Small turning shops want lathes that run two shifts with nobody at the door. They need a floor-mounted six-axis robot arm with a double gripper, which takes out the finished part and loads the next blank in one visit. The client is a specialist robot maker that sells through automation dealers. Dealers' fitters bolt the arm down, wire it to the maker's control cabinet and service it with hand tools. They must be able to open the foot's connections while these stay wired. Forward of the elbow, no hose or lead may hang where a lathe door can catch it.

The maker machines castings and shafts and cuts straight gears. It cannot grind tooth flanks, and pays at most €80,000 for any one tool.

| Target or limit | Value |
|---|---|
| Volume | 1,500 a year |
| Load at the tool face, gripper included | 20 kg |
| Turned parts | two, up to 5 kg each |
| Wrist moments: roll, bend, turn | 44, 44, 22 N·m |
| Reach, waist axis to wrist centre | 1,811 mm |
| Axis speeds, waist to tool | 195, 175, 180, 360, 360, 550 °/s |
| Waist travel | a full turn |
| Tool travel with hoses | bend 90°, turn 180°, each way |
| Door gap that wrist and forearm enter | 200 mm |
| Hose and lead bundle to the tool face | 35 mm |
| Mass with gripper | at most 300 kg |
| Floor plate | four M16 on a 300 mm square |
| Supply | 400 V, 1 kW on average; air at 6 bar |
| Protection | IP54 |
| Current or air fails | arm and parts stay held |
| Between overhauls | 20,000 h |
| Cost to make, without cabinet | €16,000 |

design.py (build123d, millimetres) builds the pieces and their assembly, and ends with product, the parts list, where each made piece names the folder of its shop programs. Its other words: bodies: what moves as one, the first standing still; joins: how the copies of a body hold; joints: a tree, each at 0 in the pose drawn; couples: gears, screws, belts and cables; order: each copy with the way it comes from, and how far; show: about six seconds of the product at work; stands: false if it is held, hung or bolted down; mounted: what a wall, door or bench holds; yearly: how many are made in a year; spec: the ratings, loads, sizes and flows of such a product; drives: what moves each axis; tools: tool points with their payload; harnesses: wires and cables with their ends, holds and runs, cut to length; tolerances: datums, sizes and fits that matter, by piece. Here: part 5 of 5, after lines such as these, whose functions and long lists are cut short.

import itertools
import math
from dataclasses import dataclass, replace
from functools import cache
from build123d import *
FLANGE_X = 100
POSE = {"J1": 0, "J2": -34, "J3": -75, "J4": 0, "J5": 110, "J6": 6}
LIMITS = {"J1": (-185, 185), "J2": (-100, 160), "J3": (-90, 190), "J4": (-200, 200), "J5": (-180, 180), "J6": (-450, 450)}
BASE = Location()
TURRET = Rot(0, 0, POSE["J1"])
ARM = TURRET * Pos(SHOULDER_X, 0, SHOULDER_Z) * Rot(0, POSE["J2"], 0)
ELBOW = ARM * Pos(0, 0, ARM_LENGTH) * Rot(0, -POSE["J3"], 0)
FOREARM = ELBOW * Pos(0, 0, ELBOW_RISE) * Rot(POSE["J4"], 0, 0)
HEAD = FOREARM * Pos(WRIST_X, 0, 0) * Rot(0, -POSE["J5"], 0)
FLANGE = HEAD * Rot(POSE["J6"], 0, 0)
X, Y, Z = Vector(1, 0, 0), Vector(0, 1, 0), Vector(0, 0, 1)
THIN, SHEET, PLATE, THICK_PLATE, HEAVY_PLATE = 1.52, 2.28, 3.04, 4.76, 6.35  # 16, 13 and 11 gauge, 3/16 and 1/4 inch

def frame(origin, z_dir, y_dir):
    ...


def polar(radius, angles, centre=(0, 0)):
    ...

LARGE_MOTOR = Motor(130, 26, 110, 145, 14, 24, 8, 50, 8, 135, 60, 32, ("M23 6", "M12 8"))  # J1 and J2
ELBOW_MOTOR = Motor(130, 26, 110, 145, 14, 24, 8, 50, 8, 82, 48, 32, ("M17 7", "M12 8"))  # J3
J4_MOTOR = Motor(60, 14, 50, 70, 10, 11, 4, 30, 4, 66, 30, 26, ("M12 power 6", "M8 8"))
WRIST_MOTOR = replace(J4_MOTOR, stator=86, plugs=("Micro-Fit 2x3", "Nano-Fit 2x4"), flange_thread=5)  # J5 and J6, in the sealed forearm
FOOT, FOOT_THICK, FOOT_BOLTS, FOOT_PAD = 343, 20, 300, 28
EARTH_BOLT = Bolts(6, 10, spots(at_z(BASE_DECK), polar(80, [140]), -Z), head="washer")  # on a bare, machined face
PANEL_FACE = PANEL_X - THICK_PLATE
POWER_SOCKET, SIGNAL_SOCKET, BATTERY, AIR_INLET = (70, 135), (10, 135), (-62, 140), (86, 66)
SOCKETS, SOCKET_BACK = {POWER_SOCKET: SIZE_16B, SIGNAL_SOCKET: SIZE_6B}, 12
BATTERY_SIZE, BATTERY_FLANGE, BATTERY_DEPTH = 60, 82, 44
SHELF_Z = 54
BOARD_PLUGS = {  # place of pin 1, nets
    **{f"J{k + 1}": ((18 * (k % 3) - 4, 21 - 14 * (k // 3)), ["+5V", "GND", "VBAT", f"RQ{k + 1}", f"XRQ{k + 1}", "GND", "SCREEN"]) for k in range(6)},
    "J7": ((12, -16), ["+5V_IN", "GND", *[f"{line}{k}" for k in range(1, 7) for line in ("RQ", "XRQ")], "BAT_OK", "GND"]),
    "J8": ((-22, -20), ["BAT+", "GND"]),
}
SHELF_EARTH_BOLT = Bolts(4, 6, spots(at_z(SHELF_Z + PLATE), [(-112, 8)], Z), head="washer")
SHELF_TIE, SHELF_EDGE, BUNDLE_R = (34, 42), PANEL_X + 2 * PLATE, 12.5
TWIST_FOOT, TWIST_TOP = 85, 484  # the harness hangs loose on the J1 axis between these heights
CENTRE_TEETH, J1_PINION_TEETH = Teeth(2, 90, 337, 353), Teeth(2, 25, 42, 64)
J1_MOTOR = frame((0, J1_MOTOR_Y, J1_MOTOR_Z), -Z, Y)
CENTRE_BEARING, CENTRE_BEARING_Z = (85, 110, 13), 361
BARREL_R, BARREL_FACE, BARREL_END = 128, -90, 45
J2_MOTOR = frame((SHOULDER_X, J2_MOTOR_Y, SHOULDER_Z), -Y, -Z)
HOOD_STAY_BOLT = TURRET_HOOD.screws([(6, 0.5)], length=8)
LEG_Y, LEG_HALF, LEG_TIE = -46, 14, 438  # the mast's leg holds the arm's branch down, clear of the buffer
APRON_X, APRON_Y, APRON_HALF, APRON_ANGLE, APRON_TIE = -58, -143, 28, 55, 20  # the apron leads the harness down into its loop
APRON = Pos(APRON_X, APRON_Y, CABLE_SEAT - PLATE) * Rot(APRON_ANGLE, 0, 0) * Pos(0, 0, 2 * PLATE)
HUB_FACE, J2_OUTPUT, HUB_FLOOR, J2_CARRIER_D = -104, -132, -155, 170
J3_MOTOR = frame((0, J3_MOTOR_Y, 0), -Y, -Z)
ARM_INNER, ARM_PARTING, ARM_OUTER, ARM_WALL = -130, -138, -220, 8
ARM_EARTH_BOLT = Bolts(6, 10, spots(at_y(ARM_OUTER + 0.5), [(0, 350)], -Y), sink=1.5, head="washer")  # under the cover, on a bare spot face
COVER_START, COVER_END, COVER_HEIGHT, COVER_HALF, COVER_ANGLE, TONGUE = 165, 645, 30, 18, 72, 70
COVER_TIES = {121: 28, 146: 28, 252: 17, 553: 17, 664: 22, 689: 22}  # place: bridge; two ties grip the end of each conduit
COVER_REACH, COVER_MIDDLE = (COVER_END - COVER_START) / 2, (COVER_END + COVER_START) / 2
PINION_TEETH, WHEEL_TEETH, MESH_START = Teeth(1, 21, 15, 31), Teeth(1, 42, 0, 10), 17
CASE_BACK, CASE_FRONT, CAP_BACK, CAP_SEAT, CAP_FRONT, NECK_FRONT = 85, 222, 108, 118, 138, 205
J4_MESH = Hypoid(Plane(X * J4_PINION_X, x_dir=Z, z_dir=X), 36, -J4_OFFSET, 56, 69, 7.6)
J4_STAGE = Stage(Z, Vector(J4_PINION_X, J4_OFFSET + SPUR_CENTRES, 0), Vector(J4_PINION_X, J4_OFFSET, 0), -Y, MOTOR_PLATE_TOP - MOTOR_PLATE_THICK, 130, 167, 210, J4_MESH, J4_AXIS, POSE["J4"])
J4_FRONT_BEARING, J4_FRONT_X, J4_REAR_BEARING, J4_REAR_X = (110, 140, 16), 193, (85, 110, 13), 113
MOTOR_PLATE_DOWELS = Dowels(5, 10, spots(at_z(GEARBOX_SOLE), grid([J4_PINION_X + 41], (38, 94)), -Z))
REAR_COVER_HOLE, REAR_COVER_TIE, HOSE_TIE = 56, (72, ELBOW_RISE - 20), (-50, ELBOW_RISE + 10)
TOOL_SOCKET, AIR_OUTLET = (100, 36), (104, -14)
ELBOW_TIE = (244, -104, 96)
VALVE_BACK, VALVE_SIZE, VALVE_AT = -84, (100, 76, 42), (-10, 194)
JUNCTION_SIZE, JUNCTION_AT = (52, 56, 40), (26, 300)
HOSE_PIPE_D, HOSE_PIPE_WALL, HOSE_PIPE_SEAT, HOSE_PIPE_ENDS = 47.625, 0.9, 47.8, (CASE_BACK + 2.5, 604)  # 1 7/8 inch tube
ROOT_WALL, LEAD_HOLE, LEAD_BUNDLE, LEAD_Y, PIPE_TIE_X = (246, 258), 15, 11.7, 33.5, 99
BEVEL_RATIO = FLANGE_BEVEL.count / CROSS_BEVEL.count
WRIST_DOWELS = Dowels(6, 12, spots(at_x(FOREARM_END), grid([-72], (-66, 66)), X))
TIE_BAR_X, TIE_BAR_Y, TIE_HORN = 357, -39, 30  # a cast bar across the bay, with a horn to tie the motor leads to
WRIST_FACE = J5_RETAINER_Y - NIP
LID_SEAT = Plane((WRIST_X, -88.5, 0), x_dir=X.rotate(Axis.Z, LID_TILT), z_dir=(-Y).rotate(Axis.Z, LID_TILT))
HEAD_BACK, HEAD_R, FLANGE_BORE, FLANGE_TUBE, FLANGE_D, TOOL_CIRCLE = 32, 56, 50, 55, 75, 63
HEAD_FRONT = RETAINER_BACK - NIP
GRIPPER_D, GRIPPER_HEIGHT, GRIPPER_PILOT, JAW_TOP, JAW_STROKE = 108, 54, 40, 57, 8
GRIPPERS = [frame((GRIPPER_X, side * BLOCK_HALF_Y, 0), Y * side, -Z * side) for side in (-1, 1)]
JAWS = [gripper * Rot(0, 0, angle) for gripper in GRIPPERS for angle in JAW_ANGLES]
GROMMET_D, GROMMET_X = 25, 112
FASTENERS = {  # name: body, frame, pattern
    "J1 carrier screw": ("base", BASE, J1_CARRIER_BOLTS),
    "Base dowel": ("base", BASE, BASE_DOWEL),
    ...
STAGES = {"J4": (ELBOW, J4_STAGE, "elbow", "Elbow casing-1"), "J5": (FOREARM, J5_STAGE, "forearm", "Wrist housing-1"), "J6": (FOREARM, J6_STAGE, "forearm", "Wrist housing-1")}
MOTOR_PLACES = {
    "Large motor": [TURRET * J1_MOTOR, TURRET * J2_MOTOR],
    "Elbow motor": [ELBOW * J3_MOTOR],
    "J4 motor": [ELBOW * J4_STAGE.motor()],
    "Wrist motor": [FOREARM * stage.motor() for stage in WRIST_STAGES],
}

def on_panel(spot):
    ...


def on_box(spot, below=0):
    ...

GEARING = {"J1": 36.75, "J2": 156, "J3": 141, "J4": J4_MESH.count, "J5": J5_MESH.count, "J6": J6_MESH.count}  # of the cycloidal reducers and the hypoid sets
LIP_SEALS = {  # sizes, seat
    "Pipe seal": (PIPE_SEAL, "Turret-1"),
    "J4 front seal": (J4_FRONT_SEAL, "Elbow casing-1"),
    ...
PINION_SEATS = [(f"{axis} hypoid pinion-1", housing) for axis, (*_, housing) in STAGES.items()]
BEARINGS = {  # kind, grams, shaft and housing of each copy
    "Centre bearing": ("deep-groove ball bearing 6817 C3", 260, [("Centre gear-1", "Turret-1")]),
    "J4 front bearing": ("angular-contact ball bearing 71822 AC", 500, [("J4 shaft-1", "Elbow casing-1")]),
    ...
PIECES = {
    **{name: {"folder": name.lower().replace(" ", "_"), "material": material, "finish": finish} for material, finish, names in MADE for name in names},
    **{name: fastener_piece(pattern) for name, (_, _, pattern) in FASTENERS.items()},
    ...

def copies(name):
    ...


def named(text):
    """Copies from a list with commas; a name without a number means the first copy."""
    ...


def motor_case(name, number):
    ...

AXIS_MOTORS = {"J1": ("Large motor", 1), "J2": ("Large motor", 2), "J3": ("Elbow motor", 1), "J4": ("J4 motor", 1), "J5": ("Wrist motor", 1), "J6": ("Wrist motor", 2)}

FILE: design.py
BODIES = {body: named(text) for body, text in {
    "base": "Base, Cable pipe, Connector plate, Panel gasket, Power socket, Signal socket, Battery case, Battery lid, Air union, Base shelf, Cable anchor, Encoder board, J1 reducer carrier, J1 carrier O-ring",
    "turret": f"Turret, J1 reducer case, J1 case O-ring, Pipe seal, Pipe boot, Turret hood, Hood plate, Clinch nut, Cable mast, Turret cover, Cable plate, Eyebolt-1, Eyebolt-2, {motor_case('Large motor', 1)}, {motor_case('Large motor', 2)}, Large motor O-ring-1, Large motor O-ring-2, J2 reducer case, J2 case O-ring",
    "lower arm": "Lower arm, J2 reducer carrier, J2 carrier O-ring, J2 port O-ring-1, J2 port O-ring-2, Buffer, Buffer sleeve, Arm cover, J3 reducer case, J3 case O-ring",
    "elbow": f"Elbow casing, Pressure ring, Stopper, J3 reducer carrier, J3 carrier O-ring, {motor_case('Elbow motor', 1)}, Large motor O-ring-3, Elbow hood, Elbow box, Tool socket, Socket nut, Air union-2, Union nut-2, Elbow bracket, Motor plate, Plate gasket, J4 cap, J4 cap O-ring, Rear cover, Cover grommet, Valve bracket, Valve block, Junction box, {motor_case('J4 motor', 1)}, Wrist motor O-ring-1, J4 front seal, J4 rear seal, J4 dust ring, J4 keeper, Cup shim-1, Needle bearing-1",
    "forearm": f"Forearm, J4 shaft, J4 shim, J4 clamp ring, J4 gear shim, J4 ring gear, Hose pipe, Lead grommet, Window gasket-1, Window gasket-2, Wrist keeper, Cup shim-2, Cup shim-3, Needle bearing-2, Needle bearing-3, Cover gasket, Forearm cover, Forearm plate-1, Forearm plate-2, {motor_case('Wrist motor', 1)}, {motor_case('Wrist motor', 2)}, Wrist motor O-ring-2, Wrist motor O-ring-3, Wrist housing, Lid gasket, Wrist lid, J5 retainer, J5 retainer O-ring, J5 seal",
    "wrist head": "Wrist head, J5 hub, J5 hub O-ring, J5 shim, J5 gear shim, J5 ring gear, J6 retainer, J6 retainer O-ring, J6 front seal, J6 rear seal",
    "flange": "Tool flange, J6 shim, Flange bevel gear, Tool block, Hose grommet, Block lid, Silencer, Gripper body-1, Gripper body-2",
    "J1 gear": "Centre gear, J1 reducer input",
    "J1 rotor": "Large motor rotor-1, J1 pinion",
    "J2 rotor": "Large motor rotor-2, J2 reducer input",
    "J3 rotor": "Elbow motor rotor, J3 reducer input",
    **{f"{axis} rotor": "{} rotor-{}, Wrist pinion-{}".format(*AXIS_MOTORS[axis], k) for k, axis in enumerate(STAGES, 1)},
    **{f"{axis} hypoid": f"{axis} hypoid pinion, Wrist wheel-{k}, Tail shim-{k}, Nose shim-{k}, Pinion nut-{k}" for k, axis in enumerate(STAGES, 1)},
    "cross shaft": "Cross shaft, Cross shim, Cross gear shim-1, Cross gear shim-2, J6 ring gear, Cross bevel gear",
    **{f"jaw {k}": f"Gripper jaw-{k}, Finger-{k}, Finger screw-{2 * k - 1}, Finger screw-{2 * k}" for k in range(1, len(JAWS) + 1)},
}.items()}
BODY_OF = {copy: body for body, members in BODIES.items() for copy in members}
for name, (body, *_) in FASTENERS.items():
    if body:
        BODIES[body] += copies(name)

DOWEL_SEATS = {"Base dowel": "Base-1", "Turret dowel": "Turret-1", "Arm dowel": "Lower arm-1", "Elbow dowel": "Elbow casing-1", "Motor plate dowel": "Elbow casing-1", "Forearm dowel": "J4 shaft-1", "Wrist dowel": "Forearm-1", "Head dowel": "J5 hub-1", "Tool dowel": "Tool flange-1"}
# A pair of round dowels is reamed in one set-up in each of its two pieces, to a close position
DOWEL_PAIRS = [(MOTOR_PLATE_DOWELS, ("Elbow casing", "Motor plate"), 0.016), (WRIST_DOWELS, ("Forearm", "Wrist housing"), 0.02)]
TOLERANCES = {
    piece: {"features": [{"at": list(point + out * side * dowels.length / 4), "d": dowels.d, "size": "H7", "position": position} for point, out in dowels.spots]}
    for dowels, pieces, position in DOWEL_PAIRS
    for piece, side in zip(pieces, (-1, 1))
}
JOINS = [
    *[[*named(pair), "press"] for pair in ("Cable pipe, Base", "Buffer sleeve, Buffer", "Pipe boot, Turret", "Hose grommet, Tool block", "Lead grommet, Forearm", "J4 dust ring, Elbow casing")],
    *[[f"Needle bearing-{k}", housing, "press"] for k, (_, housing) in enumerate(PINION_SEATS, 1)],
    ["Hose pipe-1", "Forearm-1", "glue"],
    ["Clinch nut-1", "Hood plate-1", "press"],  # the sheet flows into a groove under its head
    *[[f"{name}-1", seat, "press"] for name, (_, seat) in LIP_SEALS.items()],
    *[[copy, seat, "press"] for name, seat in DOWEL_SEATS.items() for copy in copies(name)],  # m6 round pins and p6 diamond pins tapped into H7 holes, pins and holes drawn at their nominal size
]
# The rings that are not listed here are push fits, clamped endwise by a retainer, a gear, a ring or a keeper plate.
PRESSED_RINGS = ("Centre bearing inner", "Centre bearing outer", "J4 front bearing inner", "J4 front bearing outer", "J4 rear bearing inner", "J4 rear bearing outer", "Tail bearing inner", "Nose bearing inner", "Cross bearing outer")
for name, (_, _, seats) in BEARINGS.items():
    for k, pair in enumerate(seats, 1):
        for ring, seat in zip(("inner", "outer"), pair):
            BODIES[BODY_OF[seat]].append(f"{name} {ring} ring-{k}")
            if f"{name} {ring}" in PRESSED_RINGS:
                JOINS.append([f"{name} {ring} ring-{k}", seat, "press"])


def point(link, *place):
    """A point of a link's frame in the product's frame."""
    return [round(c, 4) for c in (link * Pos(*place)).position]


def way(link, direction):
    return [round(c, 6) for c in (link * Pos(Vector(direction).normalized())).position - link.position]


def hinge(name, on, moves, link, axis, at=(0, 0, 0)):
    joint = {"name": name, "type": "hinge", "on": on, "moves": moves, "at": point(link, *at), "axis": way(link, axis)}
    return joint | {"range": [limit - POSE[name] for limit in LIMITS[name]]} if name in LIMITS else joint


# The ranges are the bare robot's. With this gripper and its hoses the controller keeps J5 within 110 and J6 within 270 degrees
# each way, and it keeps the wrist off the base. J2 and J3 have hard stops just beyond their ranges.
JOINTS = [
    hinge("J1", "base", "turret", TURRET, Z, (0, 0, 280)),
    hinge("J2", "turret", "lower arm", ARM, Y, (0, BARREL_FACE, 0)),
    hinge("J3", "lower arm", "elbow", ELBOW, -Y, (0, HUB_FACE, 0)),
    hinge("J4", "elbow", "forearm", FOREARM, X, (J4_FRONT_X, 0, 0)),
    hinge("J5", "forearm", "wrist head", HEAD, -Y, (0, WRIST_FACE, 0)),
    hinge("J6", "wrist head", "flange", FLANGE, X, (HEAD_FRONT, 0, 0)),
    hinge("J1 gear", "turret", "J1 gear", TURRET, Z, (0, 0, CENTRE_BEARING_Z)),
    hinge("J1 rotor", "turret", "J1 rotor", TURRET * J1_MOTOR, -Z),
    hinge("J2 rotor", "turret", "J2 rotor", TURRET * J2_MOTOR, -Z),
    hinge("J3 rotor", "elbow", "J3 rotor", ELBOW * J3_MOTOR, Z),
    *[hinge(f"{axis} rotor", body, f"{axis} rotor", link * stage.motor(), Z) for axis, (link, stage, body, _) in STAGES.items()],
    *[hinge(f"{axis} hypoid", body, f"{axis} hypoid", link * stage.shaft(stage.tail), Z) for axis, (link, stage, body, _) in STAGES.items()],
    hinge("cross shaft", "wrist head", "cross shaft", HEAD, Y, (0, WRIST_FACE, 0)),
    *[{"name": f"jaw {k}", "type": "slide", "on": "flange", "moves": f"jaw {k}", "at": point(FLANGE * jaw, 40, 0, 42), "axis": way(FLANGE * jaw, X), "range": [0, JAW_STROKE]} for k, jaw in enumerate(JAWS, 1)],
]


def couple(follows, drive, ratio, between, **more):
    return {"follows": follows, "drive": drive, "ratio": ratio, "between": named(between), **more}


SPUR_RATIO = WHEEL_TEETH.count / PINION_TEETH.count
COUPLES = [
    couple("J1 gear", "J1", GEARING["J1"], "J1 reducer input, J1 reducer carrier", unit=True),
    couple("J1 rotor", "J1 gear", -CENTRE_TEETH.count / J1_PINION_TEETH.count, "J1 pinion, Centre gear"),
    couple("J2 rotor", "J2", GEARING["J2"], "J2 reducer input, J2 reducer carrier", unit=True),
    couple("J3 rotor", "J3", GEARING["J3"], "J3 reducer input, J3 reducer carrier", unit=True),
    couple("J4 hypoid", "J4", GEARING["J4"], "J4 hypoid pinion, J4 ring gear"),
    couple("J5 hypoid", "J5", -GEARING["J5"], "J5 hypoid pinion, J5 ring gear"),
    couple("cross shaft", "J6", BEVEL_RATIO, "Cross bevel gear, Flange bevel gear"),
    couple("J6 hypoid", "cross shaft", GEARING["J6"], "J6 hypoid pinion, J6 ring gear"),  # it also turns with J5, which carries the cross shaft round
    *[couple(f"{axis} rotor", f"{axis} hypoid", -SPUR_RATIO, f"Wrist pinion-{k}, Wrist wheel-{k}") for k, axis in enumerate(STAGES, 1)],
]
# Motor torque x ratio x efficiency (0.8 cycloidal, 0.65 hypoid, 0.6 in the wrist), and no more than the gearing's rating: N m, N m, degrees a second.
# J5 also bears the cross shaft's torque: 44 + 22 x 47 / 39 = 71 N m with the full load. Where J5 and J6 turn against each other,
# the controller shares the J6 motor's 5000 rpm between them.
RATINGS = {"J1": (980, 2450, 195), "J2": (1490, 3700, 175), "J3": (600, 1500, 180), "J4": (56, 140, 360), "J5": (77, 160, 360), "J6": (39, 80, 550)}
DRIVES = [
    *[
        {"joint": axis, "by": [f"{name} stator-{k}", f"{name} rotor-{k}"], **dict(zip(("rated", "peak", "speed"), RATINGS[axis])), "brake": True} | ({"with": "J5"} if axis == "J6" else {})
        for axis, (name, k) in AXIS_MOTORS.items()
    ],
    *[{"joint": f"jaw {k}", "by": [f"Gripper body-{(k + 2) // 3}", f"Gripper jaw-{k}"], "rated": 600, "peak": 600, "speed": 80} for k in range(1, len(JAWS) + 1)],
]


# ---------------------------------------------------------------- order of assembly
def put(text, link=None, direction=Z, travel=40):
    return {"put": named(text)} | ({"from": way(link, direction), "travel": travel} if link is not None else {})


def fasten(*names):
    """One step for the fasteners of each pattern that come from one side."""
    steps = {}
    for name in names:
        _, link, pattern = FASTENERS[name]
        for copy, (_, out) in zip(copies(name), pattern.spots):
            direction = way(link, out)
            steps.setdefault((name, *direction), {"put": [], "from": direction, "travel": pattern.length + getattr(pattern, "sink", 0) + 4})["put"].append(copy)
    return list(steps.values())


def group(name, *steps):
    return {"group": name, "steps": list(steps)}


def bearing(name, number=1):
    return f"{name} inner ring-{number}, {name} outer ring-{number}"


def motor_with_gear(axis, place, o_ring, gear, screw):
    name, k = AXIS_MOTORS[axis]
    return group(f"{axis} motor", put(f"{motor_case(name, k)}, {name} rotor-{k}"), put(o_ring, place, Z, 60), put(gear, place, Z, 60), *fasten(screw))


def pinion_with_bearings(axis, k):
    link, stage, *_ = STAGES[axis]
    place = link * stage.shaft()
    stack = (f"Nose shim-{k}", bearing("Nose bearing", k), f"Tail shim-{k}", f"Cup shim-{k}", bearing("Tail bearing", k), f"Pinion nut-{k}")
    return group(f"{axis} pinion shaft", put(f"{axis} hypoid pinion"), *(put(part, place, -Z, 90) for part in stack))


ORDER = [
    # on the bench: each motor gets its O-ring and gear, each hypoid pinion its shims and bearings
    motor_with_gear("J1", TURRET * J1_MOTOR, "Large motor O-ring-1", "J1 pinion", "J1 pinion screw"),
    motor_with_gear("J2", TURRET * J2_MOTOR, "Large motor O-ring-2", "J2 reducer input", "J2 input screw"),
    motor_with_gear("J3", ELBOW * J3_MOTOR, "Large motor O-ring-3", "J3 reducer input", "J3 input screw"),
    *[motor_with_gear(axis, link * stage.motor(), f"Wrist motor O-ring-{k}", f"Wrist pinion-{k}", f"{axis} pinion screw") for k, (axis, (link, stage, *_)) in enumerate(STAGES.items(), 1)],
    *[pinion_with_bearings(axis, k) for k, axis in enumerate(STAGES, 1)],
    group(
        "J1 reducer",
        put("J1 reducer case, J1 reducer carrier, J1 reducer input"), put("Centre gear", TURRET), *fasten("Centre gear screw"), put(bearing("Centre bearing"), TURRET),
        put("J1 case O-ring", TURRET, Z, 80), put("J1 carrier O-ring", BASE, -Z),
    ),
    group(
        "turret",
        put("Turret"), put("Pipe seal", TURRET, -Z, 100), *fasten("Turret dowel"),
        put("@J1 reducer", TURRET, -Z, 90), *fasten("J1 upper case screw", "J1 lower case screw"),
    ),
    group(
        "connector plate",
        put("Connector plate"), put("Base shelf", BASE, X), *fasten("Shelf screw", "Shelf earth screw"),
        put("Board spacer-1, Board spacer-2, Board spacer-3, Board spacer-4", BASE), put("Encoder board", BASE), *fasten("Board screw"),
        put("Power socket, Signal socket, Air union", BASE, -X), *fasten("Socket screw"), put("Union nut", BASE, X, 20),
        put("Battery case", BASE, -X, 60), *fasten("Battery case screw"), put("Cell-1, Cell-2, Cell-3, Cell-4", BASE, -X, 60), put("Battery lid", BASE, -X), *fasten("Battery lid screw"),
    ),
    group(
        "lower arm",
        put("Lower arm"), *fasten("Arm dowel"), put("Buffer", ARM, Y), *fasten("Buffer screw", "Arm earth screw"), put("Buffer sleeve", ARM, Y),
        put("J3 case O-ring", ARM, Y), put("J3 reducer case, J3 reducer carrier", ARM, Y, 60), *fasten("J3 case screw"), put("J3 carrier O-ring", ARM, Y),
    ),
    group("J4 shaft", put("J4 shaft"), *fasten("Forearm dowel"), put(bearing("J4 front bearing"), FOREARM, -X, 110)),
    group("J4 cap", put("J4 cap"), put("J4 rear seal", ELBOW, X), put(bearing("J4 rear bearing"), ELBOW, -X), put("J4 cap O-ring", ELBOW, X)),
    group(
        "forearm",
        put("Forearm"),
        *[{"put": [f"@{axis} motor"], "path": [[54 * c for c in way(FOREARM, -X)], [120 * c for c in way(FOREARM, -Y)]]} for axis in ("J5", "J6")],
        *fasten("Wrist motor screw", "Wrist dowel", "Spur room plug"), put("Lead grommet", FOREARM, -X), put("Hose pipe", FOREARM, -X, 390),
    ),
    group(
        "tool flange",
        put("Tool flange"), put("J6 shim", FLANGE, -X, 60), put(bearing("J6 bearing"), FLANGE, -X, 60), put("Flange bevel gear", FLANGE, -X, 60), *fasten("J6 gear screw", "Tool dowel"),
    ),
    group(
        "wrist head",
        put("Wrist head"), put("J6 rear seal", HEAD, X, 60), put("@tool flange", HEAD, X, 70),
        put("J6 retainer O-ring", HEAD, X), put("J6 retainer", HEAD, X), *fasten("J6 retainer screw"), put("J6 front seal", HEAD, X), *fasten("Head plug"),
    ),
    group("J5 retainer", put("J5 retainer"), put("J5 seal", HEAD, Y)),
    group(
        "J5 hub",
        put("J5 hub"), put("@J5 retainer", HEAD, -Y), put(bearing("J5 bearing"), HEAD, -Y), put("J5 shim", HEAD, -Y),
        put("J5 gear shim", HEAD, -Y), put("J5 ring gear", HEAD, -Y), *fasten("J5 gear screw", "Head dowel"),
        put(bearing("Cross bearing", 1), HEAD, -Y), put(bearing("Cross bearing", 2), HEAD, Y), put("Cross shaft", HEAD, Y, 50),
        put("Cross shim", HEAD, Y), put("Cross gear shim-1", HEAD, Y), put("Cross bevel gear", HEAD, Y), put("Cross gear shim-2", HEAD, -Y), put("J6 ring gear", HEAD, -Y), *fasten("Cross shaft screw"),
    ),
    group(
        "wrist",
        put("Wrist housing"), put("Needle bearing-2, Needle bearing-3", FOREARM, -X, 140), put("@J5 pinion shaft", FOREARM, -X, 200), put("@J6 pinion shaft", FOREARM, -X, 200),
        put("Wrist keeper", FOREARM, -X), *fasten("Wrist keeper screw"),
        put("Wrist wheel-3", FOREARM, -X), *fasten("J6 wheel screw"), put("Wrist wheel-2", FOREARM, -X), *fasten("J5 wheel screw"),
        put("J5 retainer O-ring", FOREARM, Y), put("@J5 hub", FOREARM, Y, 60), *fasten("J5 retainer screw"), put("J5 hub O-ring", HEAD, Y), put("@wrist head", HEAD, Y), *fasten("Head screw"),
        put("Lid gasket", FOREARM, LID_SEAT.z_dir), put("Wrist lid", FOREARM, LID_SEAT.z_dir), *fasten("Lid screw", "Wrist oil plug"),
    ),
    # on the stand, from the base out
    put("Base"), *fasten("Base dowel"), put("Cable pipe", BASE, -Z, 400), put("@turret", BASE, Z, 170), *fasten("J1 carrier screw", "Earth screw", "J1 inlet plug"),
    put("Cable anchor", BASE, -Z, 230), *fasten("Anchor screw"),
    put("@J1 motor", TURRET, Z, 100), *fasten("J1 motor screw", "J1 grease plug"),
    put("J2 case O-ring", TURRET, -Y), put("J2 reducer case, J2 reducer carrier", TURRET, -Y, 90), *fasten("J2 case screw"), put("J2 carrier O-ring, J2 port O-ring-1, J2 port O-ring-2", ARM, -Y),
    put("@J2 motor", TURRET, Y, 170), *fasten("J2 motor screw"),
    put("@lower arm", ARM, -Y, 90), *fasten("J2 outer screw", "J2 inner screw", "J2 grease plug", "J3 grease plug"),
    group(
        "elbow",
        put("Elbow casing"), put("Stopper", ELBOW, -Y), *fasten("Elbow dowel", "Motor plate dowel", "Cheek screw", "Equipment screw"), put("Needle bearing-1", ELBOW, -Z, 110),
        put("@J4 shaft", ELBOW, X, 120), put("J4 front seal", ELBOW, X), put("J4 dust ring", ELBOW, X),  # the casing is warmed, so that no force goes through the balls
        put("J4 gear shim", ELBOW, -X, 110), put("J4 ring gear", ELBOW, -X, 110), *fasten("J4 gear screw"),
        put("@J4 cap", ELBOW, -X, 70), *fasten("J4 cap screw"), put("J4 shim", ELBOW, -X), put("J4 clamp ring", ELBOW, -X), *fasten("J4 clamp screw"),
        {"put": ["@J4 pinion shaft"], "path": [[length * c for c in way(ELBOW, -Z)] for length in (3 * J4_MESH.lead, 110)], "lead": -J4_MESH.lead, "at": point(ELBOW, *J4_STAGE.shaft_axis)},  # it screws itself into mesh
        put("J4 keeper", ELBOW, -Z, 50), *fasten("J4 keeper screw"), put("Wrist wheel-1", ELBOW, -Z, 50), *fasten("J4 wheel screw"),
        put("Plate gasket", ELBOW, -Z), put("Motor plate", ELBOW, -Z), *fasten("Motor plate screw"),
        put("@J4 motor", ELBOW, -Z, 70), *fasten("J4 motor screw", "J4 oil plug", "J3 inlet plug"), put("Elbow bracket", ELBOW, -Y), *fasten("Elbow bracket screw"),
    ),
    put("@elbow", ELBOW, Y, 60), put("Pressure ring", ELBOW, Y, 130), *fasten("J3 carrier screw"), put("@J3 motor", ELBOW, Y, 190), *fasten("J3 motor screw"),
    put("@forearm", FOREARM, X, 150), *fasten("Forearm screw"), put("@wrist", FOREARM, X, 70), *fasten("Wrist screw", "Band screw"),
    # what holds the harness, then the covers
    group("hood plate", put("Hood plate"), put("Clinch nut", TURRET, -HOOD_STAY_BOLT.spots[0][1], 10)),
    group("rear cover", put("Rear cover"), put("Cover grommet", ELBOW, -X, 10)),
    put("Pipe boot", TURRET, Z, 20), put("Cable mast", TURRET, Z, 80), *fasten("Mast screw"), put("@hood plate", TURRET), *fasten("Hood plate screw"), put("Cable plate", TURRET, Z, 20), *fasten("Cable plate screw"),
    put("Arm cover", ARM, -Y), *fasten("Arm cover screw"), put("@rear cover", ELBOW, -X), *fasten("Rear cover screw"),
    group("elbow box", put("Elbow box"), put("Tool socket, Air union-2", ELBOW, Y), put("Socket nut, Union nut-2", ELBOW, -Y, 20)),
    {"put": ["@elbow box"], "path": [way(ELBOW, X), [230 * c for c in way(ELBOW, Y)]]}, *fasten("Elbow box screw"),
    put("Panel gasket", BASE, -X), put("@connector plate", BASE, -X, 200), *fasten("Connector plate screw"),
    put("Turret cover", TURRET, -X, 130), *fasten("Turret cover screw"), put("Turret hood", TURRET, Y, 230), *fasten("Turret hood screw", "Hood tab screw"), put("Eyebolt-1, Eyebolt-2", TURRET),
    put("Elbow hood", ELBOW, Y, 130), *fasten("Elbow hood screw"),
    put("Cover gasket", FOREARM, -Y), put("Forearm cover", FOREARM, -Y), *fasten("Forearm cover screw"),
    put("Window gasket-1", FOREARM, Z, 10), put("Window gasket-2", FOREARM, -Z, 10), put("Forearm plate-1", FOREARM, Z, 10), put("Forearm plate-2", FOREARM, -Z, 10), *fasten("Forearm plate screw"),
    # the tool
    group("valves", put("Valve bracket"), put("Valve block, Junction box", ELBOW, X), *fasten("Valve screw")),
    put("@valves", ELBOW), *fasten("Valve bracket screw"),
    group("tool block", put("Tool block"), put("Hose grommet", FLANGE, -X)),
    put("@tool block", FLANGE, X), *fasten("Tool screw"), put("Silencer", FLANGE, Z, 20),
    put("Gripper body-1, Gripper jaw-1, Gripper jaw-2, Gripper jaw-3", FLANGE, -Y), put("Gripper body-2, Gripper jaw-4, Gripper jaw-5, Gripper jaw-6", FLANGE, Y), *fasten("Gripper screw"),
    put("Finger-1, Finger-2, Finger-3", FLANGE, -Y), put("Finger-4, Finger-5, Finger-6", FLANGE, Y), *fasten("Finger screw"),
    put("Block lid", FLANGE, X), *fasten("Block lid screw"),
]


# The controller has a cabinet of its own, with the amplifiers, the brake outputs and the stop button that cuts both.
#   Power socket: 400 V from six amplifiers, U V W PE to each motor: at 1.2 N m an amp, 10 A (J1, J2), 5 A (J3), 1 A (J4), 1.5 A (J5, J6), and 2.5 times that at the peak.
#   Power socket: earth, by wires of their own to the base, to the shelf and to the lower arm with its cover; turret, elbow and forearm are earthed by their motors.
#   Power socket: 24 V from the brake outputs, a pair to each brake: 0.8 A (J1 to J3), 0.3 A (J4 to J6).
#   Signal socket: 5 V 0.9 A and six data pairs, through the encoder board and a screened cable to each encoder; each screen runs from its motor's case to the shelf.
#   Battery case: 6 V, under 1 mA, through the board and the same cables; it keeps the encoders' counts.
#   Signal socket: 24 V 0.2 A, four outputs and two inputs, by the tool cable, tool socket and junction box to the four valve coils and the grippers' switches.
#   Air inlet: 6 bar, by a hose to the elbow's outlet and the valve block; four hoses from there open and shut the grippers.
def end(on, by, link, at, out, row=None, **more):
    return {"on": on, "by": by, "at": point(link, *at), "out": way(link, out), **({"row": way(link, row)} if row else {}), **more}


def hold(link, at, along, tie=None):
    return {"at": point(link, *at), "along": way(link, along)} | ({"tie": tie} if tie else {})


def led(link, *places):
    return [point(link, *place) for place in places]


def covered(cover, *via):
    return {"via": list(via), "cover": cover}


MOTOR_LEADS = {"J1": (14, 10, 0.8), "J2": (14, 10, 0.8), "J3": (18, 5, 0.8), "J4": (22, 1, 0.3), "J5": (22, 1.5, 0.3), "J6": (22, 1.5, 0.3)}  # AWG, amps of motor and brake
CORE_COLOURS = ("red", "black", "violet", "white", "green", "grey", "yellow", "blue", "brown", "pink", "orange")
VALVE_NETS = ("+24V", "0V", "RO1", "RO2", "RO3", "RO4")
TOOL_NETS = (*VALVE_NETS, "RI1", "RI2")
PLUG_KINDS = {"J4 motor": {"exit": way(ELBOW, -Y)}, "Wrist motor": {"fitted_in_place": True}}
MOTORS = {"Large motor": LARGE_MOTOR, "Elbow motor": ELBOW_MOTOR, "J4 motor": J4_MOTOR, "Wrist motor": WRIST_MOTOR}
MOTOR_PINS = (("U", "red"), ("V", "white"), ("W", "black"), ("PE", "green-yellow"), ("BK+", "yellow"), ("BK-", "blue"))
# Their contacts in each kind of plug. A round plug's earth contact leads and is bonded to its shell: it is the third in an M23, and the last in an M17 or M12.
PLUG_CONTACTS = {"M23 6": (1, 2, 6, 3, 4, 5), "M17 7": (1, 2, 3, 7, 4, 5), "M12 power 6": (1, 2, 3, 6, 4, 5), "Micro-Fit 2x3": (1, 2, 3, 4, 5, 6)}
WRIST_AXES = ("J5", "J6")
# The forearm has a harness of its own, which meets the main one in four sealed plug pairs in the elbow box: plug, place (x, y).
ELBOW_PLUGS, ELBOW_PLUG_Z = {"J5 power": ("M12 power 6", 136, 113), "J6 power": ("M12 power 6", 140, 137), "J5 encoder": ("M8 8", 158, 113), "J6 encoder": ("M8 8", 162, 135)}, 8

POWER_PLUGS = {axis: ELBOW_PLUGS[f"{axis} power"][0] if axis in WRIST_AXES else MOTORS[name].plugs[0] for axis, (name, _) in AXIS_MOTORS.items()}  # of the main harness


def motor_ends(*axes):
    ends = {}
    for axis in axes:
        name, number = AXIS_MOTORS[axis]
        mouths, out = MOTORS[name].sockets()
        for kind, mouth, plug in zip(("power", "encoder"), mouths, MOTORS[name].plugs):
            ends[f"{axis} {kind}"] = end(f"{name} brake-{number}", plug, MOTOR_PLACES[name][number - 1], mouth, out, X, keyed="by the length of its lead", **PLUG_KINDS.get(name, {}))
    return ends


def elbow_plug(name, out, mate):
    plug, *place = ELBOW_PLUGS[name]
    return {"by": plug, "body": "elbow", "at": point(ELBOW, *place, ELBOW_PLUG_Z), "out": way(ELBOW, out), "mates": mate, "keyed": "by a label"}


def motor_wires(axis, source, pins, plug):
    """A motor's six wires, from those pins of the source to a plug of that kind. The brake's pair lies among the phases, and is insulated like them."""
    gauge, amps, brake_amps = MOTOR_LEADS[axis]
    sizes = [(gauge, amps)] * 3 + [(gauge, 0)] + [(22, brake_amps)] * 2
    return [
        [net if net == "PE" else f"{axis} {net}", f"{source}.{pin}", f"{axis} power.{contact}", f"AWG{size} flex 600 V {colour}", load]
        for pin, contact, (net, colour), (size, load) in zip(pins, PLUG_CONTACTS[plug], MOTOR_PINS, sizes)
    ]


def encoder_cable(axis, source):
    """Three pairs, and the screen's drain wire on the last pin."""
    cores = [[net, str(pin), str(pin), colour, 0.15 * (pin < 3)] for pin, (net, colour) in enumerate(zip(BOARD_PLUGS[axis][1], CORE_COLOURS), 1)]
    return {"kind": "6x0.14 screened twisted-pair robot cable with drain wire, 600 V jacket", "d": 3.8, "from": source, "to": f"{axis} encoder", "cores": cores}


PANEL_BACK = PANEL_FACE + SOCKET_BACK
J2_LOOP, J3_LOOP = "grey conduit 29", "grey conduit 23"
J2_LOOP_R, J3_LOOP_R, TAPED_R = 19.5, 15.5, 12.5
ARM_TIES = dict(zip(COVER_TIES, (J2_LOOP_R, J2_LOOP_R, TAPED_R, TAPED_R, J3_LOOP_R, J3_LOOP_R)))
# The J5 and J6 leads cross J4 like a clock spring: two loose, sleeved turns round the hose pipe, behind the cap, which bend and don't twist.
COIL_X, COIL_R, COIL_START, COIL_SWEEP, ON_PIPE = 91, 65, -15.5, 738, (HOSE_PIPE_D + LEAD_BUNDLE) / 2 + 0.3
COIL = [
    (COIL_X + (PIPE_TIE_X - COIL_X) * share**4, *polar(COIL_R + (ON_PIPE - COIL_R) * share, [COIL_START + COIL_SWEEP * share])[0])
    for share in (k / 24 for k in range(1, 24))
]
MAIN_HARNESS = {
    "name": "Main",
    "after": "Cable plate screw-2",
    "ends": {
        **motor_ends("J1", "J2", "J3", "J4"),
        **{name: elbow_plug(name, -Z, f"Forearm.{name} inlet") for name in ELBOW_PLUGS},
        "power": end("Connector plate-1", "heavy-duty 41", BASE, (PANEL_BACK, *POWER_SOCKET), X, drawn="Power socket-1", amps=16),
        "signal": end("Connector plate-1", "heavy-duty 24", BASE, (PANEL_BACK, *SIGNAL_SOCKET), X, drawn="Signal socket-1", amps=10),
        "board": {"board": "Encoder board-1", "ref": "J7"},
        **{f"{axis} board": {"board": "Encoder board-1", "ref": axis, "keyed": "by a label"} for axis in AXIS_MOTORS},
        "earth": end("Earth screw-1", "ring M6", BASE, EARTH_BOLT.spots[0][0], (-1, 1, 0), -Z),
        "shelf earth": end("Shelf earth screw-1", "ring M4", BASE, SHELF_EARTH_BOLT.spots[0][0], (1, 1, 0), Z),
        "arm earth": end("Arm earth screw-1", "ring M6", ARM, ARM_EARTH_BOLT.spots[0][0], -Z, -Y),
        "air in": end("Air union-1", "fitting", BASE, (PANEL_BACK, *AIR_INLET), X),
        "air out": end("Air union-2", "fitting", on_box(AIR_OUTLET), (0, 0, -12), -Z),
        "tool": end("Elbow box-1", "M12 8", on_box(TOOL_SOCKET), (0, 0, -12), -Z, drawn="Tool socket-1"),
    },
    "holds": {
        "shelf": hold(BASE, (*SHELF_TIE, SHELF_Z + PLATE + BUNDLE_R + 3), X, "Base shelf-1"),
        "tab": hold(BASE, (0, 0, TWIST_FOOT), Z, "Cable anchor-1"),
        "mast": hold(TURRET, (0, 0, TWIST_TOP), Z, "Cable mast-1"),
        "leg": hold(TURRET, (TAPED_R - BUNDLE_R, LEG_Y, LEG_TIE), -Z, "Cable mast-1"),
        "turret fork": hold(TURRET, (70, 64, 430), (1, 1, -0.2)),
        "turret": hold(TURRET * APRON, (0, -APRON_TIE, J2_LOOP_R), -Y, "Cable plate-1"),
        **{f"arm {k}": hold(ARM, (0, ARM_OUTER - COVER_HEIGHT + radius, z), Z, "Arm cover-1") for k, (z, radius) in enumerate(ARM_TIES.items(), 1)},
        "elbow": hold(ELBOW, Vector(ELBOW_TIE) + Z * J3_LOOP_R, Y, "Elbow bracket-1"),
        "elbow fork": hold(ELBOW, (160, -22, 50), (-1, 0, -0.6)),
    },
    "runs": [
        covered("ties", "power", 200, "shelf"),
        ["signal", 210, "shelf"],
        ["air in", 220, "shelf"],
        ["power", 340, *led(BASE, (-60, 80, 125), (0, 100, 150), (-40, 110, 190), (-90, 95, 195)), "earth"],
        ["power", 130, *led(BASE, (-80, 55, 100)), "shelf earth"],
        covered("twisted", "signal", 180, *led(BASE, (-85, -10, 135), (-50, -60, 115)), "board"),
        *[[f"{axis} board", length, *led(BASE, (-32, 24, 92)), "shelf"] for axis, length in zip(AXIS_MOTORS, (165, 160, 160, 180, 175, 175))],
        covered("ties", "shelf", 218, *led(BASE, (80, 36, 62), (82, 4, 36), (44, -8, 26), (8, 0, 40)), "tab"),
        ["tab", TWIST_TOP - TWIST_FOOT + 4, "mast"],  # unbound and greased, so that each wire twists on its own
        ["mast", 190, *led(TURRET, (10, 12, 520), (27, 26, 494), (40, 36, 452)), "turret fork"],
        covered("sleeve", "turret fork", 295, *led(TURRET, (88, 130, 420), (60, 196, 425), (0, 200, 450)), "J1 power"),
        ["turret fork", 260, *led(TURRET, (88, 130, 432), (70, 190, 445), (24, 196, 480)), "J1 encoder"],
        ["turret fork", 115, "J2 power"],
        ["turret fork", 145, "J2 encoder"],
        covered("grey sleeve", "mast", 140, *led(TURRET, (0, -24, 516), (-1, -50, 488)), "leg", 190, *led(TURRET, (0, -66, 408), (-8, -100, 397), (-40, -128, 386)), "turret"),
        covered(J2_LOOP, "turret", 700, *led(TURRET, (-54, -222, 274), (0, -240, 215), (80, -245, 240), (120, -242, 330), (126, -236, 470), (117, -232, 560)), "arm 1", 25, "arm 2"),
        covered("tape", "arm 2", 108, "arm 3", 302, *led(ARM, (10, ARM_OUTER - COVER_HEIGHT / 2, COVER_MIDDLE)), "arm 4", 113, "arm 5"),
        ["arm 3", 95, "arm earth"],
        covered(J3_LOOP, "arm 5", 25, "arm 6", 730, *led(ARM, (0, -250, 756), (4, -312, 775), (22, -364, 726), (69, -361, 644), (130, -296, 584), (165, -193, 576)), "elbow"),
        covered("sleeve", "elbow", 172, *led(ELBOW, (243, -64, 102), (228, -56, 70), (200, -54, 60)), "elbow fork"),
        covered("sleeve", "elbow fork", 310, *led(ELBOW, (116, -24, -20), (96, -24, -80), (10, -14, -80)), "J3 power"),
        ["elbow fork", 280, *led(ELBOW, (116, -12, -20), (96, -10, -80), (30, 4, -80)), "J3 encoder"],
        *[["elbow fork", 160, *led(ELBOW, (128, -24, 26), (134, -30, 0)), f"J4 {kind}"] for kind in ("power", "encoder")],
        ["elbow fork", 205, *led(ELBOW, (112, 20, 34)), "tool"],
        ["elbow fork", 220, *led(ELBOW, (114, 10, 10), (108, 70, -10)), "air out"],
        *[covered("sleeve", "elbow fork", length, *led(ELBOW, (122, 10, 0), (118, 70, -48)), f"{axis} power") for axis, length in zip(WRIST_AXES, (215, 245))],
        *[["elbow fork", length, *led(ELBOW, (138, -8, 12), (140, 34, -38), (154, 88, -52)), f"{axis} encoder"] for axis, length in zip(WRIST_AXES, (225, 245))],
    ],
    "wires": [
        *[wire for k, axis in enumerate(AXIS_MOTORS) for wire in motor_wires(axis, "power", itertools.count(len(MOTOR_PINS) * k + 1), POWER_PLUGS[axis])],
        ["PE", "power.41", "earth.1", "2.5 mm2 green-yellow"],
        ["PE", "power.38", "shelf earth.1", "2.5 mm2 green-yellow"],
        ["PE", "power.37", "arm earth.1", "AWG16 flex green-yellow"],
        *[[net, f"signal.{pin}", f"board.{pin}", f"AWG24 {CORE_COLOURS[(pin - 1) % len(CORE_COLOURS)]}", 0.9 * (pin < 3)] for pin, net in enumerate(BOARD_PLUGS["J7"][1], 1)],
    ],
    "cables": [
        *[encoder_cable(axis, f"{axis} board") for axis in AXIS_MOTORS],
        {"kind": "8x0.14 robot cable", "d": 4.4, "from": "signal", "to": "tool", "cores": [[net, str(16 + pin), str(pin), colour, 0.2] for pin, (net, colour) in enumerate(zip(TOOL_NETS, CORE_COLOURS), 1)]},
        {"kind": "PU hose 6x4", "d": 6, "from": "air in", "to": "air out"},
    ],
}
# It is laid on the bench; its tail goes through the J4 shaft ahead of the hose pipe, and is then wound and tied.
FOREARM_HARNESS = {
    "name": "Forearm",
    "after": "Hose pipe-1",
    "ends": {**motor_ends(*WRIST_AXES), **{f"{name} inlet": elbow_plug(name, Z, f"Main.{name}") for name in ELBOW_PLUGS}},
    "holds": {
        "tails": hold(ELBOW, (93, 108, 120), -Z),
        "rear cover": hold(ELBOW, (CASE_BACK + LEAD_BUNDLE / 2 + 0.3, *REAR_COVER_TIE), (0, -0.35, 1), "Rear cover-1"),
        "pipe": hold(FOREARM, (PIPE_TIE_X, ON_PIPE, 0), (0.15, 0, 1), "Hose pipe-1"),
        "root": hold(FOREARM, (sum(ROOT_WALL) / 2, LEAD_Y, 0), X) | {"by": "Lead grommet-1"},
        "forearm": hold(FOREARM, (TIE_BAR_X + TIE_HORN - 12, TIE_BAR_Y + 5, 0), X, "Forearm-1"),
    },
    "runs": [
        *[[f"{name} inlet", length, *led(ELBOW, (108, 116, 70)), "tails"] for name, length in zip(ELBOW_PLUGS, (100, 105, 125, 132))],
        covered("sleeve", "tails", 125, *led(ELBOW, (94, 108, 165), (93, 86, 203)), "rear cover"),
        covered("sleeve", "rear cover", 645, *led(FOREARM, *COIL), "pipe"),
        covered("ties", "pipe", 185, *led(FOREARM, *[(x, *polar(ON_PIPE, [angle])[0]) for x, angle in ((110, 45), (140, 50), (175, 12), (205, 0))]), "root"),
        ["root", 180, *led(FOREARM, (290, 26, 26), (312, -4, 38), (336, -28, 20)), "forearm"],
        *[["forearm", length, name] for name, length in zip(ELBOW_PLUGS, (85, 85, 85, 75))],
    ],
    "wires": [wire for axis in WRIST_AXES for wire in motor_wires(axis, f"{axis} power inlet", PLUG_CONTACTS[POWER_PLUGS[axis]], WRIST_MOTOR.plugs[0])],
    "cables": [encoder_cable(axis, f"{axis} encoder inlet") for axis in WRIST_AXES],
}
BATTERY_LEAD = {
    "name": "Battery",
    "after": "Battery case-1",
    "ends": {"case": end("Battery case-1", "solder", on_panel(BATTERY), (0, -14, -BATTERY_DEPTH), -Z, X, pitch=8), "board": {"board": "Encoder board-1", "ref": "J8"}},
    "runs": [["case", 75, "board"]],
    "wires": [["BAT+", "case.1", "board.1", "AWG24 red", 0.001], ["GND", "case.2", "board.2", "AWG24 black", 0.001]],
}
VALVES, JUNCTION = (ELBOW * frame((VALVE_BACK, *at), X, Z) for at in (VALVE_AT, JUNCTION_AT))


def lead(name, kind, d, first, second, length, *places, nets=()):
    """One cable or hose between two units."""
    cores = {"cores": [[net, str(pin), str(pin), colour, 0.2] for pin, (net, colour) in enumerate(zip(nets, CORE_COLOURS), 1)]} if nets else {}
    return {"name": name, "ends": {"a": first, "b": second}, "runs": [["a", length, *led(ELBOW, *places), "b"]], "cables": [{"kind": kind, "d": d, "from": "a", "to": "b", **cores}]}


TOOL_LEADS = [
    lead("Tool cable", "8x0.25 cable", 6, end("Tool socket-1", "M12 8", on_box(TOOL_SOCKET), (0, 0, 14), Z), end("Junction box-1", "M12 8", JUNCTION, (JUNCTION_SIZE[0] / 2, 0, 18), X), 410, (85, 250, 90), (10, 190, 230), nets=TOOL_NETS),
    lead("Valve cable", "6x0.25 grey cable", 6, end("Junction box-1", "M12 8", JUNCTION, (-JUNCTION_SIZE[0] / 2, 0, 18), -X), end("Valve block-1", "M12 8", VALVES, (-37.5, 8, 26), -X, keyed="by the colour of its cable"), 190, (-64, -95, 290), (-60, -128, 240), nets=VALVE_NETS),
    lead("Valve hose", "black PU hose 6x4", 6, end("Air union-2", "fitting", on_box(AIR_OUTLET), (0, 0, 18), Z), end("Valve block-1", "fitting", VALVES, (37.5, 0, 26), X), 415, (80, 220, 0), (30, 190, 110), (-35, 100, 185)),
]
HOSES = {"open 1": (-28.5, 0, -10), "shut 1": (-9.5, 0, 10), "open 2": (9.5, 1, -10), "shut 2": (28.5, 1, 10)}  # valve, gripper, port
GRIPPER_HOSES = {
    "name": "Gripper hoses",
    "after": "Gripper body-2",
    "ends": {
        **{f"valve {name}": end("Valve block-1", "fitting", VALVES, (x, VALVE_SIZE[1] / 2 - 1, 28), Y) for name, (x, _, _) in HOSES.items()},
        **{name: end(f"Gripper body-{k + 1}", "fitting", FLANGE * GRIPPERS[k], (0, port, -4), -Z) for name, (_, k, port) in HOSES.items()},
        **{f"input {k}": end("Junction box-1", "M8 3", JUNCTION, (x, 0, JUNCTION_SIZE[2]), Z, keyed="by a label", fitted_in_place=True) for k, x in ((1, -12), (2, 12))},
        **{f"switch {k}": end(f"Gripper body-{k}", "M5 3", FLANGE * place, (11, 0, -4), -Z, exit=way(FLANGE, -X), keyed="by a label") for k, place in enumerate(GRIPPERS, 1)},
    },
    "holds": {"entry": hold(ELBOW, (CASE_BACK - PLATE - 7.5, *HOSE_TIE), (0, 1, 0), "Rear cover-1"), "block": hold(FLANGE, (GROMMET_X, 0, 0), X) | {"by": "Hose grommet-1"}},
    "runs": [
        *[[f"valve {name}", 262 + round(x / 3), *led(ELBOW, (-40, -30 + x / 2, 285), (20, -85 + x / 3, 300), (62, -90, 270)), "entry"] for name, (x, _, _) in HOSES.items()],
        covered("spiral", "entry", 980, *led(FOREARM, (100, 4, 10), (300, 10, 8), (600, 6, 0), (790, 6, -10)), "block"),
        *[["block", 82, name] for name in HOSES],
        *[run for k in (1, 2) for run in ([f"input {k}", 195 + 30 * k, *led(ELBOW, (25, -20, 310), (40, -90, 296), (66, -88, 268)), "entry"], ["block", 78, f"switch {k}"])],
    ],
    "cables": [
        *[{"kind": "black PU hose 4x2.5", "d": 4, "from": f"valve {name}", "to": name} for name in HOSES],
        *[
            {"kind": "3x0.14 black robot cable", "d": 3, "from": f"input {k}", "to": f"switch {k}", "cores": [[net, str(pin), str(pin), colour, 0.02] for pin, net, colour in ((1, "+24V", "brown"), (3, "0V", "blue"), (4, f"RI{k}", "black"))]}  # IEC 60947-5-2
            for k in (1, 2)
        ],
    ],
}


def move(seconds, jaws=0, **angles):
    return {"move": {**{axis: angle - POSE[axis] for axis, angle in angles.items()}, **{f"jaw {k}": jaws for k in range(1, len(JAWS) + 1)}}, "seconds": seconds}


product = {
    "name": "Six-axis industrial robot with hollow wrist, 20 kg, 1811 mm",
    "yearly": 1500,
    "pieces": PIECES,
    "bodies": BODIES,
    "joins": JOINS,
    "tolerances": TOLERANCES,
    "joints": JOINTS,
    "couples": COUPLES,
    "drives": DRIVES,
    "tools": [{"on": "Tool flange-1", "at": point(FLANGE, FLANGE_X, 0, 0), "payload_kg": 20}],  # the gripper counts toward it
    "order": ORDER,
    "harnesses": [MAIN_HARNESS, FOREARM_HARNESS, BATTERY_LEAD, *TOOL_LEADS, GRIPPER_HOSES],
    "show": [
        move(1.6, JAW_STROKE, J1=-70, J2=35, J3=5, J4=0, J5=30, J6=90),
        move(0.6, JAW_STROKE, J2=43, J3=8, J5=35),
        move(0.3),
        move(1.8, J1=120, J2=10, J3=15, J4=90, J5=-70, J6=-90),
        move(0.7, JAW_STROKE, J6=90),
        move(1.6, **POSE),
    ],
    "stands": False,
    "mounted": ["Base-1"],
    "spec": {
        "grams": 258000,  # 250 kg, and an estimated 8 for the tool and its valves
        "volts": 400,
        "watts": 1000,
        "ip": 54,  # gear rooms, motor bay and connector plate are sealed, and so are the plugs outside them
        "mates": [["Base-1", f"holes {FOOT_BOLTS}"], ["Tool flange-1", f"PCD {TOOL_CIRCLE}"]],
        "loads": [{"on": "Tool flange-1", "newtons": 200, "way": [0, 0, -1], "at": point(FLANGE, FLANGE_X, 0, 0)}, *[{"joint": axis, "newton_metres": moment} for axis, moment in (("J4", 44), ("J5", 44), ("J6", 22))]],
        "flows": [{"of": "air", "bar": 6, "in": point(on_panel(AIR_INLET), 0, 0, 16), "out": point(on_box(AIR_OUTLET), 0, 0, 16), "bore": 4}],
    },
}
